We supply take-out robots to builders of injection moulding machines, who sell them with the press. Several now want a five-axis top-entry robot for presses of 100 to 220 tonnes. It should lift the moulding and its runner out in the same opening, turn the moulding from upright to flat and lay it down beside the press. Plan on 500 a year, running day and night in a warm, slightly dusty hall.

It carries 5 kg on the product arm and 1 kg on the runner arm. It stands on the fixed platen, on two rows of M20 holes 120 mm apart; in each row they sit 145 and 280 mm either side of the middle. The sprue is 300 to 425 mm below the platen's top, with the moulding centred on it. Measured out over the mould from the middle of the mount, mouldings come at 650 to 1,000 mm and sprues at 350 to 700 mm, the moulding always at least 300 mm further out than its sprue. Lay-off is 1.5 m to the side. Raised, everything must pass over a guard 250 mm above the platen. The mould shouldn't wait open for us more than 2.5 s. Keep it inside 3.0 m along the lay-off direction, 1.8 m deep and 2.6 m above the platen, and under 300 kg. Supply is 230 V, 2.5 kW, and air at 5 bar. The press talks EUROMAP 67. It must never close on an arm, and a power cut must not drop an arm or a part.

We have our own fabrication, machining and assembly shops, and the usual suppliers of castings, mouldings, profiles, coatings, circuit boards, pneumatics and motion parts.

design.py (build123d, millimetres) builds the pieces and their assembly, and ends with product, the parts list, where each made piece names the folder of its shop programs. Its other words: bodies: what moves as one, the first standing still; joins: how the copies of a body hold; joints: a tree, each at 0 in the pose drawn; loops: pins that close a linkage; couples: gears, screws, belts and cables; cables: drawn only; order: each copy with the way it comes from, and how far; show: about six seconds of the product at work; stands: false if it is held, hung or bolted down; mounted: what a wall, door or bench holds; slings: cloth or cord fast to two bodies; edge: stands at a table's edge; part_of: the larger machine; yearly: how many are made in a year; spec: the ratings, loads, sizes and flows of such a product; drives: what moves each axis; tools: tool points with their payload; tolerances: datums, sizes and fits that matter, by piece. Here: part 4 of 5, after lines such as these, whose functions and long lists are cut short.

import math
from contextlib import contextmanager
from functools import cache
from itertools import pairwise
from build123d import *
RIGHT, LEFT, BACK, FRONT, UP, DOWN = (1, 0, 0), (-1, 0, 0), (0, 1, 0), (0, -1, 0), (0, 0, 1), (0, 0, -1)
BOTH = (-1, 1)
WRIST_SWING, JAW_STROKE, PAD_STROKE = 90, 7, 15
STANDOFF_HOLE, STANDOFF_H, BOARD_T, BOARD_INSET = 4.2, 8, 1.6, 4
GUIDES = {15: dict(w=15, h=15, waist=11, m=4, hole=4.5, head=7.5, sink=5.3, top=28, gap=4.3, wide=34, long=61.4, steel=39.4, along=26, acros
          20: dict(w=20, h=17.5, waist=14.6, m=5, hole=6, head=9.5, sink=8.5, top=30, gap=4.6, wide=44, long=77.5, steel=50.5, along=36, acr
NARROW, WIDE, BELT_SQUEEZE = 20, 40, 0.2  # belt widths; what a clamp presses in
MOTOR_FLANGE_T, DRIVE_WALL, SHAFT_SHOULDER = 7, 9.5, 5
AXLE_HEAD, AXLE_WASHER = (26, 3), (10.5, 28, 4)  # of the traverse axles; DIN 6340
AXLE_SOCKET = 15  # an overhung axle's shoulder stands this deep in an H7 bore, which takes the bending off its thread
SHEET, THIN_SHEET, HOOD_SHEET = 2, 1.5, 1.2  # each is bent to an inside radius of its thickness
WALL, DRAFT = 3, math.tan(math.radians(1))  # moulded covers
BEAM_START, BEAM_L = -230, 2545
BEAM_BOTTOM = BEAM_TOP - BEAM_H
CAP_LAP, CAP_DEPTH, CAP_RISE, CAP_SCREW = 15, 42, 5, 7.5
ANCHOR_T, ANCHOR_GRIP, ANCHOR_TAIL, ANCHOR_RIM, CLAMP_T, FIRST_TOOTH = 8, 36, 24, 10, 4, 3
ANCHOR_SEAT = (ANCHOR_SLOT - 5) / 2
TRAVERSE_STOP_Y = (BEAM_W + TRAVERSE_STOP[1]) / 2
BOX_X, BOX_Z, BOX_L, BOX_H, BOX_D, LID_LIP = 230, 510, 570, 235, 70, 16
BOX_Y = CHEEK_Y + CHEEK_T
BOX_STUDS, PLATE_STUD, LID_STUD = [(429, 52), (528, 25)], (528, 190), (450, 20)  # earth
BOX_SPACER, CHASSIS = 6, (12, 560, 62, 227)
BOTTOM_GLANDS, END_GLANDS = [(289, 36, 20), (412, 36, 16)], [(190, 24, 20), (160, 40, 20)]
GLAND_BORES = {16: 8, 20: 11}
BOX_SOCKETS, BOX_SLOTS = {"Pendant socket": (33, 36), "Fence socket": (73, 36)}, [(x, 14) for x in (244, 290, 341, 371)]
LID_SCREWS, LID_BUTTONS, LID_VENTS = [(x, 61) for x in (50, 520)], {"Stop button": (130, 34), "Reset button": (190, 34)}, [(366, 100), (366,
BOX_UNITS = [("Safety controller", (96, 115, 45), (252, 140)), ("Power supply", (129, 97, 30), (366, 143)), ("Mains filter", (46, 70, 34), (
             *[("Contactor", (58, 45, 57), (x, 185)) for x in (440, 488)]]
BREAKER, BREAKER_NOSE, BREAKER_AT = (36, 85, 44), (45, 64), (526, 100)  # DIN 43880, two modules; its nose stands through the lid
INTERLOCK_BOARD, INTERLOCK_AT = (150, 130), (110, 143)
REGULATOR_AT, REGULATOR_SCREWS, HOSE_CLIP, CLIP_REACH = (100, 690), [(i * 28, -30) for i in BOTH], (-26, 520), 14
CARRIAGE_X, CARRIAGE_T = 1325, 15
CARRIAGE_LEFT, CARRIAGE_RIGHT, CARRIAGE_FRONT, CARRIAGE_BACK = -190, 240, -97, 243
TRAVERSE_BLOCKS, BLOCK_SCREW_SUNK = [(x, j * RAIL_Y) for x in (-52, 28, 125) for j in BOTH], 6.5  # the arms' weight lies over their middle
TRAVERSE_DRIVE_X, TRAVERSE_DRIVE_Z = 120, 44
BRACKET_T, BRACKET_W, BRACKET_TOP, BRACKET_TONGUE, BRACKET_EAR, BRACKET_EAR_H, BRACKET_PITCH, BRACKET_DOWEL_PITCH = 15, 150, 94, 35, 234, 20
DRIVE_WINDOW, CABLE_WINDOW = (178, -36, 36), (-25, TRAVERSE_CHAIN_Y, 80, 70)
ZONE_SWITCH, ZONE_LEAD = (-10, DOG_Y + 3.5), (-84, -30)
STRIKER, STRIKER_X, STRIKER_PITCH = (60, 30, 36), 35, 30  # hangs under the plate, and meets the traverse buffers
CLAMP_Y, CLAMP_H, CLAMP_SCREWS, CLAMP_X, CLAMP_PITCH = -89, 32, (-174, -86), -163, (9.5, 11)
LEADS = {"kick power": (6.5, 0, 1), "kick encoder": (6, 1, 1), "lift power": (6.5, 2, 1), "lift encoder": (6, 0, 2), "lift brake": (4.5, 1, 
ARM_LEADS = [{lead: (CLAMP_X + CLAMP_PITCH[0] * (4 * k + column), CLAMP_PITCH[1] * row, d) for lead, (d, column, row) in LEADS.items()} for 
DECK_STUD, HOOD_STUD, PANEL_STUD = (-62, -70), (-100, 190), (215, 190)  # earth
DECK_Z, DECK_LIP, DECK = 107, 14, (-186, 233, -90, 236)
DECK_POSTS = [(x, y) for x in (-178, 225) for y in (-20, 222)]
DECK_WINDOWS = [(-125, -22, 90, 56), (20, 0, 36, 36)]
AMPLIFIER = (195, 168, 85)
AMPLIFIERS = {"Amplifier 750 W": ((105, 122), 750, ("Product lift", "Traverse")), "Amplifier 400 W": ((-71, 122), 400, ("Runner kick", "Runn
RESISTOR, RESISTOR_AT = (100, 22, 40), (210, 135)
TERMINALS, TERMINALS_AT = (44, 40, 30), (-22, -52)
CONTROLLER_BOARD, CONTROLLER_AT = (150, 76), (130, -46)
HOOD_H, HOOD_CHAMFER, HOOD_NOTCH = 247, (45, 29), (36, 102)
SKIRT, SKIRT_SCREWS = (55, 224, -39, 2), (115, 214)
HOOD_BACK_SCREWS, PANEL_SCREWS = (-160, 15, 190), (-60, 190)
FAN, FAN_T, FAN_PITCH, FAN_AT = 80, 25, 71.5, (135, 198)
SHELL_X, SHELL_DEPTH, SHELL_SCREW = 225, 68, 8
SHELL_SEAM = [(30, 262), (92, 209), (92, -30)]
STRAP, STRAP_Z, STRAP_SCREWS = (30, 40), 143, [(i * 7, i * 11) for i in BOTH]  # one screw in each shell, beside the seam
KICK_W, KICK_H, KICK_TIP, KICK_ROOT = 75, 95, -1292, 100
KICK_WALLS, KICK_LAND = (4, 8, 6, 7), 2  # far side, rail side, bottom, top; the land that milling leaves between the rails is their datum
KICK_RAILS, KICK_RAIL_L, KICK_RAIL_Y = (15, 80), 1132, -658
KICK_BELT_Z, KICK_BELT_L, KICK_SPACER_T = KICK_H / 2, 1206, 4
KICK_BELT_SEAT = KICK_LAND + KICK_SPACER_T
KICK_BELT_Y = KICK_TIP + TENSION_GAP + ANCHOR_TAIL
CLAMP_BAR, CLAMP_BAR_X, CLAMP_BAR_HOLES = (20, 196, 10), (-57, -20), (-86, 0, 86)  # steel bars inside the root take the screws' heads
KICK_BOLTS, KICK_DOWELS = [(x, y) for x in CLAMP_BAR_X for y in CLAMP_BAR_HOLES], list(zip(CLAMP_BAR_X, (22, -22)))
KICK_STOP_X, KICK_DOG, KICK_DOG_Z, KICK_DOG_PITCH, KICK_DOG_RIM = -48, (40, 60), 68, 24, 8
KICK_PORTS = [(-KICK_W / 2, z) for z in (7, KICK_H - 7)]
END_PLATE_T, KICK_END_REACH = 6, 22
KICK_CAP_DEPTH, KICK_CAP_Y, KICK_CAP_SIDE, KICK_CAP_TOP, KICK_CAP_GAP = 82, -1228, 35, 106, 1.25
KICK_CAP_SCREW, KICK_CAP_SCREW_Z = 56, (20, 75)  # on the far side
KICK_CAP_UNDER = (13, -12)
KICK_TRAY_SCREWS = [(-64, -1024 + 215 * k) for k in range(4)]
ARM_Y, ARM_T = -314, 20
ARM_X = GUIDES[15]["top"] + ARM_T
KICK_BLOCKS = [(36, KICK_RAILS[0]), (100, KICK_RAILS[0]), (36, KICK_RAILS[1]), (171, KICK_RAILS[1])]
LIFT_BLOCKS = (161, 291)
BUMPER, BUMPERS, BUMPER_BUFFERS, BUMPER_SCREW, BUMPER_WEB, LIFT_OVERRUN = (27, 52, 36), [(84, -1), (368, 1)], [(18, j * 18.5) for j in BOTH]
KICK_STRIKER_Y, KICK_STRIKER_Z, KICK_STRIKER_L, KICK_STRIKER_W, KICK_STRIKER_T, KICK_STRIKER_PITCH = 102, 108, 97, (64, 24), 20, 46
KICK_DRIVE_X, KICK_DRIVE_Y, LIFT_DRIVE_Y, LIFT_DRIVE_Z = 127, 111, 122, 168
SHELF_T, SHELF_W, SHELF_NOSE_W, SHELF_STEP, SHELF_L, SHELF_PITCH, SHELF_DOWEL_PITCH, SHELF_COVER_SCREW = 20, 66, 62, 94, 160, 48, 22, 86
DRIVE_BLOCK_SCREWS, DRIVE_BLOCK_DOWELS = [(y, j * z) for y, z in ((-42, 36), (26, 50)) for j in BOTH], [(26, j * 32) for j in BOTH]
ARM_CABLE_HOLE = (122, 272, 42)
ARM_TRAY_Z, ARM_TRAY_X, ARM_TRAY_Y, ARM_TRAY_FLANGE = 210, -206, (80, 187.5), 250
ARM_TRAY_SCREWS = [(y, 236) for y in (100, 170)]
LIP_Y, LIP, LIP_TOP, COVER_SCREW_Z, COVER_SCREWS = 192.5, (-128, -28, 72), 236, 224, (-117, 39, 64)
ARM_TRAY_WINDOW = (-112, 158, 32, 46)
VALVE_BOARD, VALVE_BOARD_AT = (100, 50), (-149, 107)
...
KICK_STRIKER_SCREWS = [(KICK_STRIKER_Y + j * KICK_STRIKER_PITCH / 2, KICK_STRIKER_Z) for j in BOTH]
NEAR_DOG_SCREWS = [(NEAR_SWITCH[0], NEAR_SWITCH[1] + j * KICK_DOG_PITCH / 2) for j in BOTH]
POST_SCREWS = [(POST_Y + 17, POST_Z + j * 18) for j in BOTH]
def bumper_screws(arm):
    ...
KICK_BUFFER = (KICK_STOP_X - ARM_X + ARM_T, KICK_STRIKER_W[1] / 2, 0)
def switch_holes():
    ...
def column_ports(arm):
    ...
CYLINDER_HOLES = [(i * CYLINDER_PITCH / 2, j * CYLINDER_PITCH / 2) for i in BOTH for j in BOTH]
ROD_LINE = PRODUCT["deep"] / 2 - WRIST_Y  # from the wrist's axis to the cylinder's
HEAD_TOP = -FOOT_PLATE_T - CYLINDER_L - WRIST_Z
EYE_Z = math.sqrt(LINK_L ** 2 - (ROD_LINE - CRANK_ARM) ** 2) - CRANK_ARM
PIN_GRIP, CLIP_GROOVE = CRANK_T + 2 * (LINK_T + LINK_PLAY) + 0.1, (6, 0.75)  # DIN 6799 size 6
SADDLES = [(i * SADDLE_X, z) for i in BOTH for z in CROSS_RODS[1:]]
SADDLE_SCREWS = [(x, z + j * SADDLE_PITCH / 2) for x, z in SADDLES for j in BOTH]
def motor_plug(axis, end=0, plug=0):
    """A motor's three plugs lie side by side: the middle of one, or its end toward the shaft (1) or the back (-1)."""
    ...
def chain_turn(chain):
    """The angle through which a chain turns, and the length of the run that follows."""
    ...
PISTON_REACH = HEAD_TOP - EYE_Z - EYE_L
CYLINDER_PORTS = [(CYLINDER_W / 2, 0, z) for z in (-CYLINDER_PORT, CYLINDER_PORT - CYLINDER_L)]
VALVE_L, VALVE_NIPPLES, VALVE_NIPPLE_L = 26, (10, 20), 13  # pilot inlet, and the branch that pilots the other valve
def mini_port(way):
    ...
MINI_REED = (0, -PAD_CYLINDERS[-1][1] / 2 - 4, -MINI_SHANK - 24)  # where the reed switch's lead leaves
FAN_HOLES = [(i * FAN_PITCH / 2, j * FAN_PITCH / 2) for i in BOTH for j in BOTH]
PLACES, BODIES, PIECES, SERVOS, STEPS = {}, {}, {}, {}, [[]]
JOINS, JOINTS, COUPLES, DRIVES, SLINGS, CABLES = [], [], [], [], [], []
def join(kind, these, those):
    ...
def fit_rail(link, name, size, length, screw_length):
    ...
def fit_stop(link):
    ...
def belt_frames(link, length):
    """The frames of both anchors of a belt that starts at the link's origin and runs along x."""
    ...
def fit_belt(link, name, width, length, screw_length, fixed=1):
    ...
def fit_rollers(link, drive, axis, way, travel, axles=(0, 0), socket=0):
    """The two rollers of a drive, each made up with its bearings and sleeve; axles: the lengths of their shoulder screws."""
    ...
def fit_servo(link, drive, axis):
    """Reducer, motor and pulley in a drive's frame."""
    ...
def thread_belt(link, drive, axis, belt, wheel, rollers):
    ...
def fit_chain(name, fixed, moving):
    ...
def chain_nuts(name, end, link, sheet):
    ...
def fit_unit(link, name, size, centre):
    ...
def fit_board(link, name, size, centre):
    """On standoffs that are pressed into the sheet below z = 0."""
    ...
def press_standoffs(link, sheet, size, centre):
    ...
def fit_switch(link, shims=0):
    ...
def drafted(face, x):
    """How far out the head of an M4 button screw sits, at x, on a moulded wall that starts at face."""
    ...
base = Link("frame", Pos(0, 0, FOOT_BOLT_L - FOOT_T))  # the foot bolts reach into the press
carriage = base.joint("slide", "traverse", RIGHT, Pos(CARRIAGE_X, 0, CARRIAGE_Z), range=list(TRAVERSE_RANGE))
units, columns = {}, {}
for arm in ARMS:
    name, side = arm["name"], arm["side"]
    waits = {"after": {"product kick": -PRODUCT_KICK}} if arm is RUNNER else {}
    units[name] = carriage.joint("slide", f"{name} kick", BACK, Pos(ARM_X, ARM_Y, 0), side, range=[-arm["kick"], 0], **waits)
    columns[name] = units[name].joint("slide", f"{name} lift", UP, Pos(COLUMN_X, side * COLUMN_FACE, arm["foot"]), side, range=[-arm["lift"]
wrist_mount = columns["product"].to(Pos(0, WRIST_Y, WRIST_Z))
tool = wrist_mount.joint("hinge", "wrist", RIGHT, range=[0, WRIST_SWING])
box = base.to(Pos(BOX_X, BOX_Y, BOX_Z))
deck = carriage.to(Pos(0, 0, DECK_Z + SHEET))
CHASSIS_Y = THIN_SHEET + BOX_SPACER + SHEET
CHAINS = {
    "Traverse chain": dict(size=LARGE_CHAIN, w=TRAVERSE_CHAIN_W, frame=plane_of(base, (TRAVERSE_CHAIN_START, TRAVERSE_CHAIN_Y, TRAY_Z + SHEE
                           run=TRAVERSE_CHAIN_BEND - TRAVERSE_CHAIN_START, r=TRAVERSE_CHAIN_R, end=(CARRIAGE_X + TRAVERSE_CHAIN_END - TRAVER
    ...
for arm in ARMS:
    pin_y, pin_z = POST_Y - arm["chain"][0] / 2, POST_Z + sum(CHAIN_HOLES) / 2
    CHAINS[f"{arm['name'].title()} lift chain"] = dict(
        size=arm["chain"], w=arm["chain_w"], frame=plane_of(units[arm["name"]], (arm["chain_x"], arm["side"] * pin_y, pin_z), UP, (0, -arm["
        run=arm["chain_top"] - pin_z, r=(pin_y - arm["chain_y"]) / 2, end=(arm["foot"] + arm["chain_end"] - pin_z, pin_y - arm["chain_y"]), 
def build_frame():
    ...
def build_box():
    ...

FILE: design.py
def build_carriage(belt):
    sole = -CARRIAGE_T - GUIDES[20]["top"]
    carriage.put("Guide block 20", *[Pos(x, y, sole) for x, y in TRAVERSE_BLOCKS], way=RIGHT, travel=1100)
    with carriage.aside("carriage plate"):
        plate = carriage.put("Carriage plate")
        fit_switch(carriage.to(at(*ZONE_SWITCH, -CARRIAGE_T, DOWN, RIGHT)))
        for x, y in LIMIT_SWITCHES:
            fit_switch(carriage.to(at(x, y, -CARRIAGE_T, DOWN, FRONT)))
        carriage.put("Traverse striker", Pos(STRIKER_X, TRAVERSE_STOP_Y, -CARRIAGE_T), way=DOWN)
        carriage.caps(10, 35, [(STRIKER_X + i * STRIKER_PITCH / 2, TRAVERSE_STOP_Y, 0) for i in BOTH])
        carriage.dowels(plate, [(*p, 0) for p in KICK_DOWELS + BRACKET_DOWELS], UP, 5.5)
    carriage.caps(5, 14, [(x + u, y + v, 0) for x, y in TRAVERSE_BLOCKS for u, v in block_holes(20)], UP, BLOCK_SCREW_SUNK)
    for x, way in ((BEAM_START + CAP_LAP, LEFT), (BEAM_START + BEAM_L - CAP_LAP, RIGHT)):
        cap = base.to(at(x, 0, BEAM_BOTTOM, UP, way))
        cap.put("Beam cap", way=RIGHT)
        cap.buttons(4, 8, [(CAP_SCREW, 0, -drafted(WALL + 0.3, CAP_SCREW))], DOWN)
    drive = carriage.to(at(TRAVERSE_DRIVE_X, BRACKET_Y + DRIVE_WALL, TRAVERSE_DRIVE_Z, FRONT))
    with carriage.aside("traverse drive"):
        drive.put("Traverse bracket", Pos(0, 0, DRIVE_WALL))
        drive.put("Wide axle", *[Pos(x, y, DRIVE_WALL - BRACKET_T + AXLE_HEAD[1]) for x, y in roller_places(TRAVERSE_DRIVE)], way=DOWN, travel=WIDE_AXLE_L + 5)
        wheel = fit_servo(drive, TRAVERSE_DRIVE, "Traverse")
        rollers = fit_rollers(drive, TRAVERSE_DRIVE, "Traverse", UP, 60)
    carriage.caps(8, 35, [(*p, BRACKET_EAR_H) for p in BRACKET_SCREWS])
    thread_belt(drive, TRAVERSE_DRIVE, "Traverse", belt, wheel, rollers)
    fit_chain("Traverse chain", base.body, carriage.body)


def build_kick_beam():
    with carriage.aside("kick beam"):
        carriage.put("Kick beam")
        for z in KICK_RAILS:
            fit_rail(carriage.to(at(0, KICK_RAIL_Y, z, RIGHT)), "Kick rail", 15, KICK_RAIL_L, 16)
        for arm in ARMS[::-1]:
            link = units[arm["name"]]
            link.put("Guide block 15", *[link.at(-ARM_X, y, z, RIGHT) for y, z in KICK_BLOCKS], way=link.flip(FRONT), travel=1150)
        for y, way in KICK_STOPS:
            fit_stop(carriage.to(at(KICK_STOP_X, y, KICK_H, UP, (0, way, 0))))
        carriage.put("Kick dog", *[at(-KICK_W, y, KICK_DOG_Z, LEFT, FRONT) for y in KICK_DOGS], way=LEFT)
        carriage.buttons(5, 6, [(-KICK_W - SHEET, y + j * KICK_DOG_PITCH / 2, KICK_DOG_Z) for y in KICK_DOGS for j in BOTH], LEFT)
        line = carriage.to(at(KICK_BELT_SEAT, KICK_BELT_Y, KICK_BELT_Z, RIGHT))
        for end, x in zip(belt_frames(line, KICK_BELT_L), (0, -ANCHOR_SEAT)):
            end.put("Anchor spacer", Pos(x, 0, -KICK_SPACER_T))
        belt = fit_belt(line, "Kick belt", NARROW, KICK_BELT_L, 20, -1)
        tip = carriage.to(Pos(0, KICK_TIP, 0))
        tip.put("Kick end plate", way=FRONT)
        tip.flush(6, 20, [(x, -END_PLATE_T, z) for x, z in KICK_PORTS], FRONT)
        tip.caps(4, 20, [(KICK_BELT_SEAT + ANCHOR_T / 2, -END_PLATE_T, KICK_BELT_Z)], FRONT)
        with carriage.aside("kick tray", DOWN):
            tray = carriage.put("Kick tray")
            for name in ("Product kick chain", "Runner kick chain"):
                chain_nuts(name, 0, carriage, tray)
        carriage.caps(5, 8, [(*p, -SHEET) for p in KICK_TRAY_SCREWS], DOWN)
    carriage.put("Clamp bar", *[Pos(x, 0, KICK_WALLS[2]) for x in CLAMP_BAR_X], way=BACK, travel=CLAMP_BAR[1] + 10)
    carriage.caps(8, 30, [(x, y, KICK_H) for x, y in KICK_BOLTS], UP, KICK_H - KICK_WALLS[2] - CLAMP_BAR[2])
    cap, face = carriage.to(at(0, KICK_CAP_Y, 0, UP, FRONT)), drafted(WALL + KICK_CAP_GAP, KICK_CAP_SCREW)
    cap.put("Kick cap", way=RIGHT, travel=KICK_CAP_DEPTH)
    cap.buttons(4, 8, [(KICK_CAP_SCREW, -KICK_W - face, z) for z in KICK_CAP_SCREW_Z], FRONT)
    cap.buttons(4, 8, [(*KICK_CAP_UNDER, -drafted(WALL + KICK_CAP_GAP, KICK_CAP_UNDER[0]))], DOWN)
    return belt


def build_column(arm):
    name, link, half, middle = arm["name"].title(), columns[arm["name"]], COLUMN_W / 2, -arm["deep"] / 2
    (start, length), seat = lift_rail(arm), -COLUMN_W / 2 - arm["seat"]
    link.put(f"{name} column")
    link.put(f"{name} column grommet", *[link.at(half, -arm["tube_holes"][0], z, RIGHT) for z in arm["tube_holes"][1]], way=RIGHT, travel=10)
    fit_rail(link.to(link.at(seat, middle, start + length / 2, LEFT, UP)), f"{name} rail", arm["guide"], length, 16)
    carrier = units[arm["name"]]
    carrier.put(f"Guide block {arm['guide']}", *[carrier.at(COLUMN_X + seat, rail_line(arm), z, LEFT, UP) for z in LIFT_BLOCKS], way=DOWN, travel=290)
    for z, way in lift_stops(arm):
        fit_stop(link.to(link.at(seat, middle, z, LEFT, (0, 0, way))))
    belt = fit_belt(link.to(link.at(0, 0, LIFT_BELT_Z, BACK, UP)), "Lift belt", NARROW, LIFT_BELT_L, 14)
    link.put(f"{name} top plate", Pos(0, 0, COLUMN_L))
    link.flush(5, 16, [(*p, COLUMN_L + END_PLATE_T) for p in column_ports(arm)])
    link.caps(4, 20, [(0, ANCHOR_T / 2, COLUMN_L + END_PLATE_T)])
    with link.aside(f"{arm['name']} chain bracket", RIGHT):
        chain_nuts(f"{name} lift chain", 1, link, link.put(f"{name} chain bracket"))
    link.buttons(4, 8, [(half + SHEET, -arm["bracket_screws"][0], z) for z in arm["bracket_screws"][1]], RIGHT)
    return belt


def build_arm(arm, kick_belt):
    name, side, link = arm["name"].title(), arm["side"], units[arm["name"]]
    kick = link.to(at(KICK_DRIVE_X, side * KICK_DRIVE_Y, SLOT_Z[1] + DRIVE_WALL, DOWN, BACK))
    lift = link.to(at(DRIVE_BLOCK_T - DRIVE_WALL, side * LIFT_DRIVE_Y, LIFT_DRIVE_Z, RIGHT, (0, 0, -side)))
    striker = link.to(at(-ARM_T, side * KICK_STRIKER_Y, KICK_STRIKER_Z, (0, 0, side)))
    with link.aside(f"{arm['name']} slide", RIGHT, 130):
        plate = link.put(f"{name} plate")
        link.dowels(plate, [(0, *p) for p in PLATE_DOWELS], RIGHT, 7)
        kick_rollers = fit_rollers(kick, KICK_DRIVE, f"{name} kick", BACK, 45, (65, 40)[::side])
        link.put("Kick shelf", link.at(0, KICK_DRIVE_Y, SLOT_Z[1]), way=RIGHT)
        link.sunk_caps(6, 25, [(-ARM_T, *p) for p in SHELF_SCREWS], LEFT)
        striker.put("Kick striker", way=LEFT)
        link.sunk_caps(8, 25, [(0, *p) for p in KICK_STRIKER_SCREWS], RIGHT)
        striker.buffers(20, [KICK_BUFFER], BACK)
        fit_switch(striker.to(at(-KICK_STRIKER_L, 0, 0, LEFT, BACK)))
        if arm is PRODUCT:
            link.buffers(20, [(-ARM_T / 2, ARM_NOTCH[0], z) for z in ARM_BUFFERS], FRONT)
    link.sunk_caps(4, 20, [(0, *p) for p in KICK_BLOCK_HOLES], RIGHT)
    fit_switch(link.to(link.at(0, arm["up_switch"], UP_SWITCH_Z, RIGHT, DOWN)), 2 - arm["seat"] // SHEET)  # 1 from the column's lower stop block when the arm is up
    for z, way in BUMPERS:
        bumper = link.to(link.at(0, rail_line(arm), z, (0, 0, -way)))
        with bumper.aside(f"{arm['name']} bumper {way + 2}", RIGHT):
            bumper.put("Bumper")
            bumper.buffers(15, [(*p, 0) for p in BUMPER_BUFFERS], DOWN)
    link.caps(8, 40, [(-ARM_T, *p) for p in bumper_screws(arm)], LEFT)
    with link.aside(f"{arm['name']} column", RIGHT):
        lift_belt = build_column(arm)
    link.sunk_caps(GUIDES[arm["guide"]]["m"], 20, [(-ARM_T, *p) for p in lift_block_holes(arm)], LEFT)
    lift.put("Drive block", Pos(0, 0, DRIVE_WALL))
    lift.sunk_caps(6, 45, [(x, y, DRIVE_WALL) for y, x in DRIVE_BLOCK_SCREWS])
    wheel = fit_servo(lift, LIFT_DRIVE, f"{name} lift")
    thread_belt(lift, LIFT_DRIVE, f"{name} lift", lift_belt, wheel, fit_rollers(lift, LIFT_DRIVE, f"{name} lift", UP, 30, (40, 40), AXLE_SOCKET))
    thread_belt(kick, KICK_DRIVE, f"{name} kick", kick_belt, fit_servo(kick, KICK_DRIVE, f"{name} kick"), kick_rollers)

    floor = link.to(Pos(0, 0, ARM_TRAY_Z + SHEET))
    board, manifold = link.flip((*VALVE_BOARD_AT, 0))[:2], link.flip((*MANIFOLD_AT, 0))[:2]
    with link.aside(f"{arm['name']} tray", UP, 130):
        tray = link.put(f"{name} tray")
        press_standoffs(floor, tray, VALVE_BOARD, board)
        floor.clinch(tray, [(*p, 0) for p in unit_holes(MANIFOLD, manifold)])
        link.clinch(tray, [(x, LIP_Y, COVER_SCREW_Z) for x in COVER_SCREWS], BACK)
        if arm is PRODUCT:
            chain_nuts("Product kick chain", 1, link, tray)
        else:
            link.clinch(tray, [(ARM_TRAY_X, HANGER_Y, z) for z in HANGER_SCREWS], LEFT)
        floor.put("Tray grommet", Pos(link.flip((*ARM_TRAY_WINDOW[:2], 0))), travel=8)
    link.buttons(5, 10, [(-ARM_T - SHEET, *p) for p in ARM_TRAY_SCREWS], LEFT)
    fit_board(floor, "Valve board", VALVE_BOARD, board)
    fit_unit(floor, "Valve manifold", MANIFOLD, manifold)
    with link.aside(f"{arm['name']} chain post", RIGHT):
        chain_nuts(f"{name} lift chain", 0, link, link.put("Chain post", at(0, side * POST_Y, POST_Z, (0, 0, side))))
    link.buttons(5, 10, [(SHEET, *p) for p in POST_SCREWS], RIGHT)
    if arm is RUNNER:
        with link.aside("chain hanger", LEFT):
            chain_nuts("Runner kick chain", 1, link, link.put("Chain hanger"))
        link.buttons(4, 6, [(ARM_TRAY_X - SHEET, HANGER_Y, z) for z in HANGER_SCREWS], LEFT)
    if arm is PRODUCT:
        with link.aside("pressure switches", RIGHT, 160):
            link.put("Switch bracket")
            link.put("Pressure switch", *[link.at(SWITCH_X, SWITCH_Y, z, RIGHT) for z in SWITCH_Z], way=RIGHT)
            link.buttons(3, 6, [(SWITCH_X - SHEET, *p) for p in switch_holes()], LEFT)
        link.buttons(5, 10, [(SHEET, *p) for p in SWITCH_SCREWS], RIGHT)


def fit_near_switch():
    """It tells the controller when the arms come within about 30 of each other."""
    product, runner = units["product"], units["runner"]
    fit_switch(product.to(product.at(-ARM_T, *NEAR_SWITCH, LEFT, DOWN)))
    runner.put("Spacer", *[at(-ARM_T, *p, LEFT) for p in NEAR_DOG_SCREWS], way=LEFT, travel=10)
    runner.put("Kick dog", at(-ARM_T - BOX_SPACER, *NEAR_SWITCH, LEFT, DOWN), way=LEFT, travel=20)
    runner.buttons(5, 16, [(-ARM_T - BOX_SPACER - SHEET, *p) for p in NEAR_DOG_SCREWS], LEFT)


def close_arm(arm):
    name, link = arm["name"].title(), units[arm["name"]]
    fit_chain(f"{name} kick chain", carriage.body, link.body)
    fit_chain(f"{name} lift chain", link.body, columns[arm["name"]].body)
    link.put(f"{name} lid", travel=125)
    link.buttons(4, 6, [(x, LIP_Y + THIN_SHEET, COVER_SCREW_Z) for x in COVER_SCREWS[:2]], BACK)
    link.put(f"{name} cover", way=RIGHT, travel=COVER_SIDE + 10)
    link.buttons(4, 8, [(COVER_SCREWS[2], drafted(COVER_BULGE, COVER_SCREWS[2]), COVER_SCREW_Z)], BACK)
    link.buttons(4, 10, [(SHELF_COVER_SCREW, -drafted(-COVER_INNER, SHELF_COVER_SCREW), SLOT_Z[1] + SHELF_T / 2)], FRONT)


def fit_link_pin(link):
    link.put("Link pin", at(-PIN_GRIP / 2, 0, 0, RIGHT), way=LEFT, travel=PIN_GRIP + 5)
    link.put("E-clip", at(PIN_GRIP / 2 + 0.02, 0, 0, RIGHT, FRONT), way=BACK, travel=20)


def build_wrist():
    column = columns["product"].to(Pos(0, PRODUCT["deep"] / 2, 0))
    ports = column.to(Pos(COLUMN_W / 2, 0, TUBE_BLOCK_Z))
    ports.put("Tube block", way=RIGHT)
    ports.sunk_caps(4, 40, [(TUBE_BLOCK[0], j * TUBE_BLOCK_PITCH / 2, TUBE_BLOCK[2] / 2) for j in BOTH], RIGHT)
    for z, axis in ((TUBE_BLOCK[2], UP), (0, DOWN)):
        ports.put("Push-in fitting", *[at(*p, z, axis) for p in TUBE_PORTS], way=axis, travel=6)
    column.put("Foot plate", way=DOWN)
    column.sunk_caps(5, 16, [(x, y + PRODUCT["deep"] / 2, -FOOT_PLATE_T) for x, y in column_ports(PRODUCT)], DOWN)
    barrel = column.to(at(0, 0, -FOOT_PLATE_T - CYLINDER_L, DOWN))
    piston = barrel.joint("slide", "wrist piston", DOWN, range=[0, WRIST_STROKE])
    cylinder = barrel.step(barrel.place("Wrist cylinder") + piston.place("Wrist piston"))
    barrel.put("Flow control", *[at(*p, RIGHT) for p in CYLINDER_PORTS], way=RIGHT, travel=8)
    head = column.put("Wrist head", Pos(0, 0, -FOOT_PLATE_T - CYLINDER_L), way=DOWN, travel=PISTON_REACH + 5)
    barrel.caps(5, 120, [(*p, HEAD_T) for p in CYLINDER_HOLES], UP, HEAD_SCREW_SUNK)
    eye, crank_pin = (0, ROD_LINE, EYE_Z), (0, CRANK_ARM, -CRANK_ARM)
    eye_link = wrist_mount.to(body=piston.body)
    with eye_link.aside("eye bolt", DOWN, 15):
        eye_link.put("Eye bolt", Pos(eye))
        eye_link.put("Lock nut", Pos(eye) * Pos(0, 0, EYE_L - 4), travel=16)
    links = eye_link.joint("hinge", "wrist link", RIGHT, Pos(eye))
    down = tuple(Vector(crank_pin) - Vector(eye))
    links.put("Wrist link", *[at(i * (CRANK_T / 2 + LINK_PLAY), 0, 0, (i, 0, 0), down) for i in BOTH], way=FRONT)
    fit_link_pin(links)
    with wrist_mount.aside("wrist", DOWN, HEAD_TOP + 40):
        crank = tool.put("Wrist crank")
        join("press", tool.put(f"Dowel {PIVOT_D}x{PIVOT_L}", at(-PIVOT_L / 2, 0, 0, RIGHT), way=RIGHT, travel=PIVOT_L), crank)
        tool.dowels(crank, [(x, TOOL_PLATE_Y + TOOL_PLATE[2], z) for x, z in TOOL_DOWELS], FRONT, 7.5)
        tool.screws("ISO4026", 5, 6, [(PIVOT_SCREW_X, -PIVOT_D / 2 - 6, 0)], FRONT)
        join("press", tool.put("Pin bush", at(-PIN_BUSH[1] / 2, CRANK_ARM, -CRANK_ARM, RIGHT), way=RIGHT, travel=10), crank)
        for i in BOTH:
            with wrist_mount.aside(f"wrist cheek {i + 2}", (i, 0, 0), 12):
                cheek = wrist_mount.put("Wrist cheek", Pos(i * (CYLINDER_W + WRIST_CHEEK_T) / 2, 0, 0))
                join("press", wrist_mount.put("Flanged bush", at(i * CYLINDER_W / 2, 0, 0, (-i, 0, 0)), way=(-i, 0, 0), travel=10), cheek)
    for i in BOTH:
        dowels, screws = [[(i * (CYLINDER_W / 2 + WRIST_CHEEK_T), ROD_LINE + y, HEAD_TOP + z) for y, z in points] for points in (WRIST_CHEEK_DOWELS, WRIST_CHEEK_SCREWS)]
        wrist_mount.dowels(head, dowels, (i, 0, 0), 0)
        wrist_mount.caps(5, 14, screws, (i, 0, 0))
    fit_link_pin(links.to(Pos(down)))
    DRIVES.append({"joint": "wrist", "by": cylinder, "rated": 14, "peak": 15.5, "speed": 180})  # 40 bore at 5 bar, drawing in and pushing, on the crank at 45 degrees
    return {"between": [links.body, tool.body], "at": wrist_mount.point(crank_pin), "axis": RIGHT}


def pad_frame(pad):
    """The frame of a clamp cylinder on the tool: z is the way that it pushes."""
    x, z, stub, cylinder, way = pad
    return at(x, ROD_Y + CROSS_W - STUB_L + 1, z + (stub + cylinder) * CROSS_OFFSET, (way, 0, 0), DOWN)

def build_tool():
    with tool.aside("tool plate", FRONT):
        tool.put("Tool plate", Pos(0, TOOL_PLATE_Y, 0))
        tool.put("Saddle base", *[at(x, ROD_Y, z, BACK) for x, z in SADDLES], way=FRONT)
        tool.flush(5, 16, [(x, TOOL_PLATE_Y + TOOL_PLATE[2], z) for x, z in SADDLE_SCREWS], BACK)
    tool.sunk_caps(5, 12, [(x, TOOL_PLATE_Y, z) for x, z in CRANK_SCREWS], FRONT)
    rods = {z: tool.put("Cross rod", at(CROSS_ROD_L / 2, ROD_Y, z, LEFT), way=FRONT) for z in CROSS_RODS[1:]}
    for x, z in SADDLES:
        join("clamp", tool.put("Saddle cap", at(x, ROD_Y, z, FRONT), way=FRONT), rods[z])
    tool.sunk_caps(5, 25, [(x, ROD_Y - SADDLE[2] - 0.5, z) for x, z in SADDLE_SCREWS], FRONT)
    corners, holders = {i: [] for i in BOTH}, {}

    def slide_on(z):
        """The clamps of one cross rod, from its middle outward."""
        clamps = [(i * UPRIGHT_X, at(i * UPRIGHT_X, ROD_Y + CROSS_OFFSET / 2, z, BACK), corners[i]) for i in BOTH]
        clamps += [(pad[0], at(pad[0], ROD_Y, z + pad[2] * CROSS_OFFSET / 2, (0, 0, pad[2])), holders.setdefault(pad, [])) for pad in PADS if pad[1] == z]
        for x, place, names in sorted(clamps, key=lambda clamp: abs(clamp[0])):
            names += tool.put("Cross clamp", place, way=(math.copysign(1, x), 0, 0), travel=110)
            join("clamp", names[-1:], rods[z])
        join("press", tool.put("Rod plug", at(CROSS_ROD_L / 2, ROD_Y, z, RIGHT), way=RIGHT, travel=10), rods[z])

    for z in CROSS_RODS[1:]:
        slide_on(z)
    uprights = tool.put("Upright rod", *[Pos(i * UPRIGHT_X, ROD_Y + CROSS_OFFSET, UPRIGHT_Z) for i in BOTH], way=DOWN, travel=UPRIGHT_L)
    for name, z, way in (("Cross rod", CROSS_RODS[0], DOWN), ("Top rod", TOP_ROD_Z, UP)):
        with tool.aside(f"{name.lower()} with clamps", way, 115):
            rods[z] = tool.put(name, at(CROSS_ROD_L / 2, ROD_Y, z, LEFT))
            join("clamp", tool.put("Tube distributor", Pos(DISTRIBUTORS[z], ROD_Y, z), way=RIGHT, travel=200), rods[z])
            slide_on(z)
    for i, upright in zip(BOTH, uprights):
        join("clamp", corners[i], [upright])
        for z, way in [(UPRIGHT_Z, DOWN), (UPRIGHT_Z + UPRIGHT_L, UP)][:1 + (i > 0)]:
            join("press", tool.put("Rod cap", at(i * UPRIGHT_X, ROD_Y + CROSS_OFFSET, z, way), way=way, travel=CAP_L), [upright])
    for k, pad in enumerate(PADS, 1):
        x, z, stub_side, side, way = pad
        kind, _, rated, peak = PAD_CYLINDERS[way]
        z, end, barrel = z + stub_side * CROSS_OFFSET, ROD_Y + CROSS_W / 2 + 1 - STUB_L, tool.to(pad_frame(pad))
        stub = tool.put("Stub rod", at(x, end, z, BACK), way=FRONT)
        clamp = tool.put("Cross clamp", at(x, pad_frame(pad).position.Y, z + side * CROSS_OFFSET / 2, (0, 0, -side)), way=FRONT)
        join("press", tool.put("Rod plug", at(x, end, z, FRONT), way=FRONT, travel=10), stub)
        piston = barrel.joint("slide", f"pad {k}", UP, range=[0, PAD_STROKE])
        cylinder = barrel.step(barrel.place(f"{kind} cylinder") + piston.place(f"{kind} piston"), DOWN, 70)
        plate = piston.put("Pad", at(0, 0, MINI_ROD, UP, BACK), travel=20)
        join("glue", piston.put("Pad facing", at(0, 0, MINI_ROD + PAD[2], UP, BACK), travel=10), plate)
        piston.flush(3, 12, [(0, 0, MINI_ROD + PAD[2])])
        join("clamp", holders[pad] + clamp, stub)
        join("clamp", clamp, cylinder[:1])
        DRIVES.append({"joint": piston.body, "by": cylinder, "rated": rated, "peak": peak, "speed": 150})


def build_gripper():
    column = columns["runner"].to(Pos(0, -RUNNER["deep"] / 2, 0))
    column.put("Gripper holder", Pos(COLUMN_W / 2, 0, 0), way=RIGHT)
    column.caps(5, 16, [(COLUMN_W / 2 + HOLDER_T, 0, z) for z in HOLDER_SCREWS], RIGHT)
    body = column.to(Pos(GRIPPER_X, 0, -GRIPPER_GAP - GRIPPER[2]))
    fingers = [body.joint("slide", f"jaw {k}", (-i, 0, 0), at(i * FINGER_X, 0, 0, UP, (i, 0, 0)), range=[0, JAW_STROKE]) for k, i in enumerate(BOTH, 1)]
    with body.aside("runner gripper", DOWN):
        gripper = body.step(body.place("Gripper") + [finger.place("Gripper finger")[0] for finger in fingers])
        body.put("Push-in fitting", *[Pos(*p, GRIPPER[2]) for p in GRIPPER_PORTS], travel=6)
        for finger, copy in zip(fingers, gripper[1:]):
            finger.put("Jaw", way=RIGHT, travel=30)
            finger.caps(5, 14, [(FINGER[0] / 2 + JAW_T, 0, z) for z in FINGER_SCREWS], RIGHT)
            DRIVES.append({"joint": finger.body, "by": [gripper[0], copy], "rated": 60, "peak": 72, "speed": 70})  # at 5 and at 6 bar
    column.caps(5, 16, [(COLUMN_W / 2 + HOLDER_T, 0, z) for z in GRIPPER_SCREWS], RIGHT)


def build_housing():
    middle = -CARRIAGE_T / 2
    carriage.put("Lead clamp", Pos(0, CLAMP_Y, 0))
    carriage.caps(4, 40, [(x, CLAMP_Y, CLAMP_H) for x in CLAMP_SCREWS])
    carriage.put("Deck post", *[Pos(*p) for p in DECK_POSTS], travel=15)
    with carriage.aside("deck"):
        sheet = carriage.put("Deck", Pos(0, 0, DECK_Z))
        press_standoffs(deck, sheet, CONTROLLER_BOARD, CONTROLLER_AT)
        deck.clinch(sheet, [(*p, 0) for p in DECK_UNIT_HOLES])
        deck.earth_studs([(*DECK_STUD, 0)], UP, SHEET)
        for name, (x, y, *_) in zip(("Large deck grommet", "Small deck grommet"), DECK_WINDOWS):
            deck.put(name, Pos(x, y, 0), travel=8)
        fit_board(deck, "Controller board", CONTROLLER_BOARD, CONTROLLER_AT)
        for name, (centre, *_) in AMPLIFIERS.items():
            fit_unit(deck, name, AMPLIFIER, centre)
        fit_unit(deck, "Braking resistor", RESISTOR, RESISTOR_AT)
        fit_unit(deck, "Terminals", TERMINALS, TERMINALS_AT)
    deck.caps(5, 10, [(*p, 0) for p in DECK_POSTS])
    with carriage.aside("hood", UP, HOOD_H + 20):
        hood = carriage.put("Hood")
        for point, axis in SHELL_SCREWS[0] + SHELL_SCREWS[1]:
            carriage.clinch(hood, [point], axis, HOOD_SHEET)
        carriage.earth_studs([(HOOD_STUD[0], CARRIAGE_BACK, HOOD_STUD[1])], FRONT, HOOD_SHEET)
    carriage.buttons(4, 8, [(x, HOOD_BACK, middle) for x in HOOD_BACK_SCREWS], BACK)
    carriage.put("Skirt", Pos(0, HOOD_FRONT, 0), way=DOWN)
    carriage.buttons(4, 10, [(x, HOOD_FRONT - THIN_SHEET, middle) for x in SKIRT_SCREWS], FRONT)
    panel = carriage.to(Pos(CARRIAGE_LEFT, 0, 0))
    with panel.aside("end panel", LEFT):
        panel.put("End panel")
        panel.put("Fan", at(0, *FAN_AT, RIGHT), way=RIGHT)
        panel.buttons(4, 30, [(-THIN_SHEET, FAN_AT[0] + y, FAN_AT[1] + z) for y, z in FAN_HOLES], LEFT)
        panel.put("Nut M4", *[at(FAN_T, FAN_AT[0] + y, FAN_AT[1] + z, RIGHT) for y, z in FAN_HOLES], way=RIGHT, travel=5)
        panel.earth_studs([(0, *PANEL_STUD)], RIGHT, THIN_SHEET)
    panel.buttons(4, 8, [(-THIN_SHEET, y, middle) for y in PANEL_SCREWS], LEFT)
    strap = carriage.to(at(SHELL_X + SHELL_DEPTH - WALL - SHEET, SHELL_SEAM[1][0], STRAP_Z, RIGHT))
    with carriage.aside("front shell", RIGHT, 80):
        carriage.put("Front shell", Pos(SHELL_X, 0, 0))
        with strap.aside("seam strap", DOWN):
            strap.clinch(strap.put("Seam strap"), [(*p, SHEET) for p in STRAP_SCREWS])
        strap.buttons(4, 8, [(*STRAP_SCREWS[0], SHEET + WALL)])
    carriage.put("Rear shell", Pos(SHELL_X, 0, 0), way=RIGHT, travel=80)
    strap.buttons(4, 8, [(*STRAP_SCREWS[1], SHEET + WALL)])
    for screws in SHELL_SCREWS:
        for point, axis in screws:
            carriage.buttons(4, 8, [tuple(Vector(point) + Vector(axis) * drafted(WALL + 0.4, SHELL_SCREW))], axis)


traverse_belt, MOUNTED = build_frame()
build_box()
build_carriage(traverse_belt)
kick_belt = build_kick_beam()
for arm in ARMS[::-1]:
    build_arm(arm, kick_belt)
fit_near_switch()
for arm in ARMS[::-1]:
    close_arm(arm)
build_gripper()
WRIST_LOOP = build_wrist()
build_tool()
build_housing()


# ================================================================ cables and air tubes
BLACK, GREY, BLUE, YELLOW, CLEAR, RED, EARTH = "black rubber", "grey rubber", "#2f7fe0 plastic", "#e3d23c plastic", "#e9e8df plastic", "#c0281e plastic", "#7fae2a plastic"
# lanes in a chain: across it, and toward its bend. The power leads take the outer ones
KICK_LANES = {"kick power": (-1, -1), "kick encoder": (-1, 0), "lift power": (1, -1), "lift encoder": (1, 0), "lift brake": (0, -1), "signals": (0, 1), "air": (0, 0)}
TRAVERSE_LANES = [(1, 0), (-1, 0), (0, -1), (0, 1)]
# down each column: air tubes, then the leads of the wrist's and the tool's switches, or of the gripper's
LIFT_LANES = {"product": [(BLUE, -1, -1), (YELLOW, -1, 1), (BLUE, 1, -1), (BLUE, 1, 1), (CLEAR, 0, 0), (BLACK, 0, -1), (BLACK, 0, 1)], "runner": [(BLUE, -1, 0), (YELLOW, 1, 0), (BLACK, 0, 1)]}
SLACK_Z = -210  # the upper pads' tube and the tool's lead hang in a loop behind the tool, which the wrist draws out as it swings


def via(link, *points, radius=None):
    return [(link.body, Vector(link.point(p)), radius) for p in points]


def cable(d, finish, *legs):
    """Runs straight from corner to corner, and rounds each."""
    way = sum(legs, [])
    through = [(way[0][0], way[0][1], way[1][1] - way[0][1])]
    for (_, a, _), (body, b, radius), (_, c, _) in zip(way, way[1:], way[2:]):
        u, v = b - a, c - b
        room = [leg.length * (0.9 if end else 0.49) for leg, end in ((u, a is way[0][1]), (v, c is way[-1][1]))]
        reach = min((radius or 4 * d) * math.tan(math.radians(u.get_angle(v)) / 2), *room)
        through += [(body, b - u.normalized() * reach, u), (body, b + v.normalized() * reach, v)] if reach > 0.5 else [(body, b, v)]
    through.append((way[-1][0], way[-1][1], way[-1][1] - way[-2][1]))
    CABLES.append({"d": d, "finish": finish, "through": [[body, [round(v, 1) for v in p], [round(v, 3) for v in toward.normalized()]] for body, p, toward in through]})


def in_chain(name, lane, enter=-80, leave=-80):
    """Corners from before a chain's fixed end to beyond its moving end."""
    chain = CHAINS[name]
    z, y = 0.28 * lane[0] * chain["w"], 0.28 * lane[1] * chain["size"][0]
    (fixed, moving), r, (end_x, end_y), turn = chain["ends"], chain["r"] - y, chain["end"], chain_turn(chain)[0]
    apex = chain["run"] + r
    return (via(fixed, (enter, y, z)) + via(fixed, (apex, y, z), radius=r) + via(moving, (apex, chain["r"] + r * math.tan(turn / 2 - math.pi / 4), z), radius=r)
            + via(moving, (end_x, end_y - y, z), (end_x + leave, end_y - y, z)))


def end_of(link, leg, k=-1):
    """A corner of a leg in a link's own terms."""
    return link.flip(tuple(leg[k][1] - link.frame.position))


def wire_box():
    (press, y, _), (mains, _, _) = BOTTOM_GLANDS
    (z0, y0, _), (z1, y1, _) = END_GLANDS
    safety, supply, mains_filter, *contactors = BOX_UNITS
    low, studs = CHASSIS_Y + 12, [(x, THIN_SHEET + 5, z) for x, z in BOX_STUDS]

    def lead(unit, end, dx=0, y=low):
        """The terminals on the lower (-1) or upper (1) end of a unit."""
        _, (long, _, _), (x, z) = unit
        return x + dx, y, z + end * long / 2

    def board(x, z):
        return INTERLOCK_AT[0] + x, CHASSIS_Y + 13, INTERLOCK_AT[1] + z

    def link_over(a, b, z, d=4, finish=BLACK):
        cable(d, finish, via(box, a, (a[0], a[1], z), (b[0], b[1], z), b))

    def to_board(d, finish, x, z, *corners):
        """Over the board, and down into a plug."""
        cable(d, finish, via(box, *corners, (board(x, z)[0], corners[-1][1], board(x, z)[2]), board(x, z)))

    breaker = ("Circuit breaker", (BREAKER[1], 0, 0), BREAKER_AT)
    to_board(GLAND_BORES[20], GREY, 30, -55, (380, y, -430), (327, y, -337), (press - 3, y, -230), (press, y, -60), (press, y, 45), (250, 60, 62), (170, 60, 70))
    cable(GLAND_BORES[16], GREY, via(box, (386, y, -425), (336, y, -335), (press + 10, y, -215), (press + 14, y, -125), (mains - 10, y, -70), (mains, y, -45), (mains, y, 34), (BREAKER_AT[0], y, 34), lead(breaker, -1, 0, y)))
    for dx, finish in ((-7, BLACK), (7, BLUE)):  # live and neutral, through both contactors in turn
        link_over(lead(breaker, 1, dx, 30), lead(mains_filter, 1, 22 - dx, 30), 149 + dx / 3, 3.5, finish)
        cable(3.5, finish, via(box, lead(mains_filter, 1, dx - 15), lead(contactors[0], -1, dx)))
        link_over(lead(contactors[0], 1, dx), lead(contactors[1], 1, -dx), 225 - dx / 3, 3.5, finish)
        link_over(lead(mains_filter, -1, dx - 15), lead(supply, -1, 30 - dx), 66 + dx / 3, 2.5, finish)
    cable(3.5, EARTH, via(box, (mains, y, 24), (mains + 5, 16, 36), studs[0]))
    cable(3.5, EARTH, via(box, studs[0], (450, 14, 44), (505, 14, 32), studs[1]))
    cable(3.5, EARTH, via(box, studs[1], (560, 26, 40), (561, 26, z1 - 24), (555, y1, z1)))
    cable(3.5, EARTH, via(box, studs[1], (551, 24, 45), (551, 24, 140), (534, 22, 165), (PLATE_STUD[0], CHASSIS_Y + 5, PLATE_STUD[1])))
    cable(3.5, EARTH, via(box, studs[1], (512, 24, 10), (440, 14, 12), (445, 45, 10), (LID_STUD[0], BOX_D + THIN_SHEET - 5, LID_STUD[1])))
    to_board(4, RED, 67, 40, lead(supply, 1, -30), (336, low, 221), (300, 36, 212), (200, 36, 200))
    to_board(8, GREY, 67, -5, lead(safety, 1, -45, 44), (207, 44, 205), (182, 44, 205))  # its supply, the press's and the carriage's safety lines, and its outputs
    cable(5, BLACK, via(box, lead(safety, 1, 40, 46), (292, 46, 204), (400, 46, 204), (contactors[0][2][0] - 22.5, 46, 204)))  # coils and mirror contacts
    cable(5, BLACK, via(box, lead(contactors[0], -1, 12, 56), (452, 56, 142), (476, 56, 142), lead(contactors[1], -1, -12, 56)))
    for k, (x, z) in enumerate(LID_BUTTONS.values()):
        cable(4, BLACK, via(box, (x + 10, BOX_D - 32, z), (x + 30, BOX_D - 32, z), (x + 36, BOX_D - 32, 72 - 7 * k), (225 + 10 * k, BOX_D - 32, 72 - 7 * k), lead(safety, -1, 10 * k - 27, BOX_D - 32)))
    for k, (x, depth) in enumerate(BOX_SOCKETS.values()):
        cable(5, GREY, via(box, (x, depth, 10), (x, depth, 64 - 7 * k), (x + 30, low + 4, 64 - 7 * k), (205 + 10 * k, low + 4, 64 - 7 * k), lead(safety, -1, 10 * k - 47, low + 4)))
    to_board(4, GREY, -67, -30, (BOX_SOCKETS["Pendant socket"][0], y, 10), (BOX_SOCKETS["Pendant socket"][0] - 6, y, 50))  # the pendant's supply and bus
    power = via(box, (contactors[1][2][0] + 22.5, y1, z1 + 4), (545, y1, z1), (BOX_L + 60, y1, z1))
    control = via(box, board(-20, 55), (board(-20, 55)[0], 60, board(-20, 55)[2]), (130, 60, 224), (522, 40, 224), (550, y0, z0), (BOX_L + 60, y0, z0))
    return power, control


def into_traverse_chain(lane):
    """From beside the box, along the beam and through the chain; then up through the carriage plate."""
    run = in_chain("Traverse chain", TRAVERSE_LANES[lane], -200, -110 - 14 * lane)
    x, y, _ = end_of(carriage, run)
    return run + via(carriage, (x, y, 26 + 12 * lane))


def amplifier_plug(axis, lead):
    """On the front of its amplifier, an axis's plugs lie side by side, each a little higher than the last: 0 power, 1 encoder, 2 brake."""
    (x, y), _, axes = next(amplifier for amplifier in AMPLIFIERS.values() if axis in amplifier[2])
    k = axes.index(axis)
    return x - 70 + 14 * (3 * k + lead), y - AMPLIFIER[0] / 2, 38 + 7 * (2 * k + lead)


def wire_carriage(power, control):
    (x, y, *_), (small_x, small_y, *_) = DECK_WINDOWS
    front, top = AMPLIFIERS["Amplifier 750 W"][0][1] - AMPLIFIER[0] / 2, AMPLIFIER[2]
    twin, triple = [centre[0] for centre, *_ in AMPLIFIERS.values()]

    def board(u, v, z=STANDOFF_H + 10):
        return CONTROLLER_AT[0] + u, CONTROLLER_AT[1] + v, z

    cable(GLAND_BORES[20], BLACK, power, into_traverse_chain(0), via(carriage, (x + 5, 125, 26), (x + 5, y + 18, 26)), via(deck, (x + 5, y + 18, 95), (*TERMINALS_AT, 95), (*TERMINALS_AT, TERMINALS[2])))
    cable(GLAND_BORES[20], GREY, control, into_traverse_chain(1), via(carriage, (x + 17, 180, 38), (x + 17, y + 18, 38)), via(deck, (x + 17, y + 18, 110), board(-67, 0, 110), board(-67, 0)))
    for i, centre in zip(BOTH, (triple + 70, twin + 55)):  # each amplifier has its own feed
        start = TERMINALS_AT[0] + 13 * i, TERMINALS_AT[1] + 14
        cable(8, BLACK, via(deck, (*start, TERMINALS[2]), (*start, 76), (centre, -10, 76), (centre, front, 76)))
    cable(6, GREY, via(deck, board(48, 28), board(48, 28, 56), (twin + 73, front, 56)))  # bus, control supply and safe torque off
    cable(6, GREY, via(deck, (twin - 70, front, 24), (twin - 70, front - 20, 24), (triple + 72, front - 20, 24), (triple + 72, front, 24)))
    cable(4, BLACK, via(deck, (twin + AMPLIFIER[1] / 2, 135, 70), (*RESISTOR_AT, 70), (*RESISTOR_AT, RESISTOR[2])))
    deck_stud, hood_stud = via(deck, (*DECK_STUD, 5)), via(carriage, (HOOD_STUD[0], CARRIAGE_BACK - 5, HOOD_STUD[1]))
    cable(3.5, EARTH, via(deck, (TERMINALS_AT[0] - 14, -68, TERMINALS[2]), (TERMINALS_AT[0] - 14, -68, 46), (*DECK_STUD, 46)), deck_stud)
    cable(3.5, EARTH, deck_stud, via(deck, (-80, -66, 20), (-100, -60, top + 36), (-100, 190, top + 30)), hood_stud)
    cable(3.5, EARTH, hood_stud, via(carriage, (-135, 230, 170), (-170, 228, 175), (CARRIAGE_LEFT + 5, *PANEL_STUD)))
    for i, finish in zip(BOTH, (RED, BLACK)):
        z = FAN_AT[1] - DECK_Z - SHEET + i
        cable(1.6, finish, via(deck, (CARRIAGE_LEFT + 12, FAN_AT[0] - FAN / 2, z), (CARRIAGE_LEFT + 12, board(0, -28)[1], z), board(1.25 * i - 40, -28, z), board(1.25 * i - 40, -28)))
    under = -CARRIAGE_T - FLAT_SWITCH[2] / 2
    cable(3, BLACK, via(carriage, (ZONE_SWITCH[0] - FLAT_SWITCH_TAIL, ZONE_SWITCH[1], under), (*ZONE_LEAD, under), (*ZONE_LEAD, 70), (-87, -42, 90), radius=9),
          via(deck, (-87, -42, 24), (-50, -22, 34), board(-54, 28, 34), board(-54, 28)))
    for k, (u, v) in enumerate(LIMIT_SWITCHES):
        up = CABLE_WINDOW[0] + 30 * k - 25, CABLE_WINDOW[1] - 30
        cable(3, BLACK, via(carriage, (u, v + FLAT_SWITCH_TAIL, under), (u, v + 17.5, under), (up[0], v + 17.5, under), (*up, under), (*up, 58 + 4 * k), (small_x - 10, 118, 58 + 4 * k), (small_x - 10, small_y + 5 * k - 10, 58 + 4 * k), radius=9),
              via(deck, (small_x - 10, small_y + 5 * k - 10, 30), board(14 * k - 40, 28, 30), board(14 * k - 40, 28)))
    for lead, d in enumerate((LEADS["lift power"][0], LEADS["lift encoder"][0])):
        u, v, z = amplifier_plug("Traverse", lead)
        plug, (px, py) = via(SERVOS["Traverse"], motor_plug("Traverse", 1, 2 * lead - 1)), (small_x + 8 * lead, small_y - 4)
        end = end_of(carriage, plug)
        cable(d, BLACK, via(deck, (u, v, z), (u, py, z), (px, py, z)), via(carriage, (px, py, end[2] - 8), (px, 140 + 8 * lead, end[2] - 8), (end[0] - 30, 140 + 8 * lead, end[2]), (end[0], 152 + 4 * lead, end[2])), plug)
    air = base.to(at(REGULATOR_AT[0], BOX_Y, REGULATOR_AT[1], BACK))
    for k, arm in enumerate(ARMS[::-1]):
        name, feeds = arm["name"].title(), {}
        for lead, (lane_x, lane_z, _) in ARM_LEADS[k].items():
            lane_y = y + 22 - 16 * LEADS[lead][2]
            if lead == "signals":
                legs = via(deck, board(26 * k - 6, 28), board(26 * k - 6, 28, 86 + 7 * k), (lane_x, lane_y, 86 + 7 * k)) + via(carriage, (lane_x, lane_y, lane_z))
            elif lead == "air":
                hose_y = BOX_Y + 20 + 10 * k
                legs = via(air, (20, 0, hose_y - BOX_Y), (70, 0, hose_y - BOX_Y)) + via(base, (BOX_X - 45, hose_y, BEAM_BOTTOM + 4), (BOX_X + BOX_L + 80, hose_y, BEAM_BOTTOM + 4))
                legs += into_traverse_chain(2 + k) + via(carriage, (lane_x, 150, 50 + 12 * k), (lane_x, -40, 50 + 12 * k), (lane_x, CLAMP_Y + 26, lane_z))
            else:
                axis, kind = lead.split()
                u, v, z = amplifier_plug(f"{name} {axis}", ("power", "encoder", "brake").index(kind))
                legs = via(deck, (u, v, z), (u, lane_y + 6, z), (lane_x, lane_y, z)) + via(carriage, (lane_x, lane_y, lane_z))
            feeds[lead] = legs + via(carriage, (lane_x, -140, lane_z)) + in_chain(f"{name} kick chain", KICK_LANES[lead], -220, -60 if arm is PRODUCT else -72)
        wire_arm(arm, feeds)


def reed_end(pad):
    """Into a pad cylinder's reed switch from behind."""
    return [tuple((pad_frame(pad) * Pos(MINI_REED) * Pos(0, 0, z)).position) for z in (-28, 0)]


def wire_arm(arm, feeds):
    name, link = arm["name"].title(), units[arm["name"]]
    floor, (wx, wy, *_), (hole_y, hole_z, _) = ARM_TRAY_Z + SHEET, ARM_TRAY_WINDOW, ARM_CABLE_HOLE
    mx, my, top = *MANIFOLD_AT, floor + MANIFOLD[2]

    def lay(lead, finish, *legs):
        cable(LEADS[lead][0], finish, feeds[lead], *legs)

    def onto_tray(lead, dx, z):
        """The product's chain ends on its tray; the runner's ends below, and its cables come up through the window."""
        x, y, low = end_of(link, feeds[lead])
        return via(link, (x, y - 8, z)) if arm is PRODUCT else via(link, (x, wy + 16, low), (wx + dx, wy + 16, low), (wx + dx, wy + 16, z))

    def board(u, v, z=floor + STANDOFF_H + 8):
        """Both arms have the same board."""
        return VALVE_BOARD_AT[0] + u, VALVE_BOARD_AT[1] + v * arm["side"], z

    for k, lead in enumerate(("kick power", "kick encoder")):
        plug = end_of(link, via(SERVOS[f"{name} kick"], motor_plug(f"{name} kick", -1, k * arm["side"])))
        lay(lead, BLACK, onto_tray(lead, 10.5 - 7 * k, hole_z + 13), via(link, (-70, plug[1] + 5, hole_z + 13), (plug[0] - 40, plug[1] + 5, hole_z + 13), (*plug[:2], hole_z + 13), plug))
    for k, lead in enumerate(("lift power", "lift encoder", "lift brake"), -1):
        x, y, z = end_of(link, via(SERVOS[f"{name} lift"], motor_plug(f"{name} lift", -arm["side"], k)))
        if arm is PRODUCT:
            lay(lead, BLACK, onto_tray(lead, 0, floor + 50 + 7 * k), via(link, (wx - 9 * k, y, floor + 50 + 7 * k), (wx - 9 * k, y, z), (x, y, z)))
        else:
            lay(lead, BLACK, via(link, (end_of(link, feeds[lead])[0], y, z - 20), (x - 30, y, z), (x, y, z)))
    lay("signals", GREY, onto_tray("signals", -10.5, floor + 70), via(link, board(-26, 18, floor + 70), board(-26, 18)))
    lay("air", BLUE, onto_tray("air", -3.5, floor + 90), via(link, (mx - 12, my + 28, floor + 90), (mx - 12, my + 28, top)))
    cable(4, BLACK, via(link, board(24, -18), board(24, -18, floor + 32), (mx - 42, my - 24, floor + 28), (mx - MANIFOLD[1] / 2, my - 24, floor + 28)))
    sensors = via(link, board(20, 18), board(20, 18, hole_z - 14), (-40, hole_y - 6, hole_z - 14), (14, hole_y - 6, hole_z - 14))
    cable(2.5, BLACK, sensors, via(link, (12, 100, 244), (3, 67.7, 244), (3, 67.7, 70), (3, arm["up_switch"], 70), (6, arm["up_switch"], UP_SWITCH_Z + FLAT_SWITCH_TAIL)))
    inner = via(link, board(26, 18), board(26, 18, hole_z - 16), (-34, 88, hole_z - 16), (-34, 72, 235))  # down the plate's inner face
    tip = -ARM_T - KICK_STRIKER_L - FLAT_SWITCH[2] / 2
    cable(2.5, BLACK, inner, via(link, (-34, 72, 124), (-100, 76, 124), (tip, 78, KICK_STRIKER_Z), (tip, KICK_STRIKER_Y - FLAT_SWITCH_TAIL, KICK_STRIKER_Z)))
    if arm is PRODUCT:
        cable(2.5, BLACK, inner, via(link, (-24, 60, 192), (-ARM_T - 2.5, NEAR_SWITCH[0], 192), (-ARM_T - 2.5, NEAR_SWITCH[0], NEAR_SWITCH[1] + FLAT_SWITCH_TAIL)))
        for i, z in zip(BOTH, SWITCH_Z):  # each pressure switch has a lead and a tube
            cable(2.5, BLACK, sensors, via(link, (66, 100, 260), (73.5, 88, 242), (73.5, 65, 242), (140, 65, 242), (140, 45, z), (SWITCH_X + 8, 45, z), (SWITCH_X + 8, SWITCH_Y + SWITCH_SIZE / 2, z)))
            port, x, y, lane = (mx + 12, my + 16 + 7 * i), 67 + 2.2 * i, 64.5 + 2.2 * i, hole_y + 10 + 2.2 * i
            cable(4, BLACK, via(link, (*port, top), (*port, hole_z - 10), (-32, lane, hole_z - 10), (16, lane, hole_z - 10), (x, 104, 260), (x, 86, 238), (x, y, 238), (136 - 2.2 * i, y, 238), (136 - 2.2 * i, 52, z),
                                (SWITCH_X + 20, 52, z), (SWITCH_X + 20, SWITCH_Y + SWITCH_SIZE / 2, z)))
    column, (tube_y, tube_z, _) = columns[arm["name"]], arm["tube_holes"]
    for lane, (finish, i, j) in enumerate(LIFT_LANES[arm["name"]]):
        is_lead = finish == BLACK
        run = in_chain(f"{name} lift chain", (i, j), -36 + 4.3 * j, -30)
        x, _, z = end_of(link, run, 0)
        port, y = board(34 + 3 * j, 18) if is_lead else (mx + 12 * i, my - 14 + 7 * j, top), hole_y - 6 + 4.3 * i
        feed = via(link, port, (*port[:2], z), (-30, y, z), (x, y, z))
        x, y, _ = end_of(column, run)
        y, inside, out = 4.3 * j - tube_y, 6 * i + 2, tube_z[0] + 4.3 * i
        down = via(column, (x, y, tube_z[-1] + 4.3 * i), (inside, y, tube_z[-1] + 4.3 * i))
        if arm is RUNNER:
            down += via(column, (inside, y, (0 if is_lead else 4) - GRIPPER_GAP))
        elif is_lead and j < 0:
            down += via(column, (inside, y, out), (32, y, out), (32, -61, 95), (7, -61, 20), (7, -61, -14), (7, -53, -40), (7, -53, -60))
        elif is_lead:
            down += via(column, (inside, y, out), (72, y, out), (74, -40, 60), (74, -60, 10))
            down += via(column, (120, -66, -10), (UPRIGHT_X - 30, -56, -60), *[(UPRIGHT_X - 30, y, SLACK_Z) for y in (-56, -3)], radius=30)
            down += via(tool, (UPRIGHT_X - 30, 5, TOP_ROD_Z + 22), (UPRIGHT_X - 30, -50, TOP_ROD_Z + 22), (UPRIGHT_X + 6, -88, TOP_ROD_Z + 24), *reed_end(PADS[3]), radius=20)
        else:
            px, py = COLUMN_W / 2 + TUBE_PORTS[lane][0], TUBE_PORTS[lane][1] - arm["deep"] / 2
            down += via(column, (inside, y, out), (px + 6, y, out), (px, py, 75), (px, py, TUBE_BLOCK_Z + TUBE_BLOCK[2] + 4))
        cable(3 if is_lead else 4, finish, feed, run, down)


def pipe_wrist():
    column = columns["product"].to(Pos(0, PRODUCT["deep"] / 2, 0))
    outlets = [(COLUMN_W / 2 + x, y) for x, y in TUBE_PORTS]
    face, heights = CYLINDER_W / 2, (-FOOT_PLATE_T - CYLINDER_PORT, CYLINDER_PORT - FOOT_PLATE_T - CYLINDER_L)
    for (x, y), z, out in zip(outlets[2:], heights, (96, 84)):
        cable(4, BLACK, via(column, (x, y, TUBE_BLOCK_Z - 4), (x, y, -6), (out, y, -6), (out, 0, z - 22), (face + VALVE_L + 10, 0, z), (face + 4, 0, z)))
    pilot, branch = [face + u for u in VALVE_NIPPLES]
    for (a, b), y in zip((heights, heights[::-1]), (26, 31)):  # each line pilots the other's check valve
        cable(4, BLUE, via(column, (branch, VALVE_NIPPLE_L, a), (branch, y, a), (pilot, y, b), (pilot, VALVE_NIPPLE_L, b)))
    (low_x, low), (top_x, top) = [(x, z - 22) for z, x in DISTRIBUTORS.items()]
    (x0, y0), (x1, y1) = outlets[:2]
    cable(4, GREY, via(column, (x0, y0, TUBE_BLOCK_Z - 4), (x0, y0, -10), (x0 + 10, -50, -10)), via(column, (110, -50, 30), (160, -50, -10), (142, -19, -90), radius=40),
          via(tool, (UPRIGHT_X - 21, 8, 120), (UPRIGHT_X - 21, 8, low - 50), (60, ROD_Y, low - 25), (low_x + 14, ROD_Y, low), radius=30))
    cable(4, BLACK, via(column, (x1, y1, TUBE_BLOCK_Z - 4), (x1, y1, -6), (x1 + 10, 32, -6), (118, 32, -40)), via(column, *[(118, y, SLACK_Z) for y in (32, -22)], radius=30),
          via(tool, (118, 8, 125), (top_x + 14, ROD_Y, top), radius=25))
    cable(3, BLACK, via(tool, *reed_end(PADS[3])[::-1], (UPRIGHT_X + 16, -40, 120), (UPRIGHT_X + 16, -40, -30), *reed_end(PADS[2]), radius=20))  # the two switches lie in series
    loops = [[(-241, -81, 50), (-120, -72, 50), (-50, -60, 150), (20, -55, 185), (45, -50, 105), (top_x - 8, ROD_Y - 4, 118), (top_x - 8, ROD_Y, top - 8)],
             [(-184, -81, -185), (-70, -60, -185), (low_x - 8, ROD_Y, -170), (low_x - 8, ROD_Y, low - 8)],
             [(149, -81, -110), (160, -60, -185), (90, -45, -135), (low_x + 8, ROD_Y, -175), (low_x + 8, ROD_Y, low - 8)],
             [(149, -81, 105), (110, -55, 60), (top_x + 8, ROD_Y - 22, 110), (top_x + 8, ROD_Y, top - 8)]]
    for pad, loop in zip(PADS, loops):
        cable(4, BLACK if pad[1] > 0 else CLEAR, via(tool, tuple((pad_frame(pad) * Pos(mini_port(pad[4]))).position), *loop, radius=60))


cable(8, BLUE, via(base, (-205, 40, 20), (-160, 70, 250), (-135, 110, 380), *[(HOSE_CLIP[0] - CLIP_REACH, BOX_Y + 5.5, HOSE_CLIP[1] + z) for z in (-70, 90)],
                   *[(REGULATOR_AT[0] - x, BOX_Y + 24, REGULATOR_AT[1]) for x in (110, 60)]))
wire_carriage(*wire_box())
pipe_wrist()


def copies(name, shape):
    return [place * shape for place in PLACES[name]]
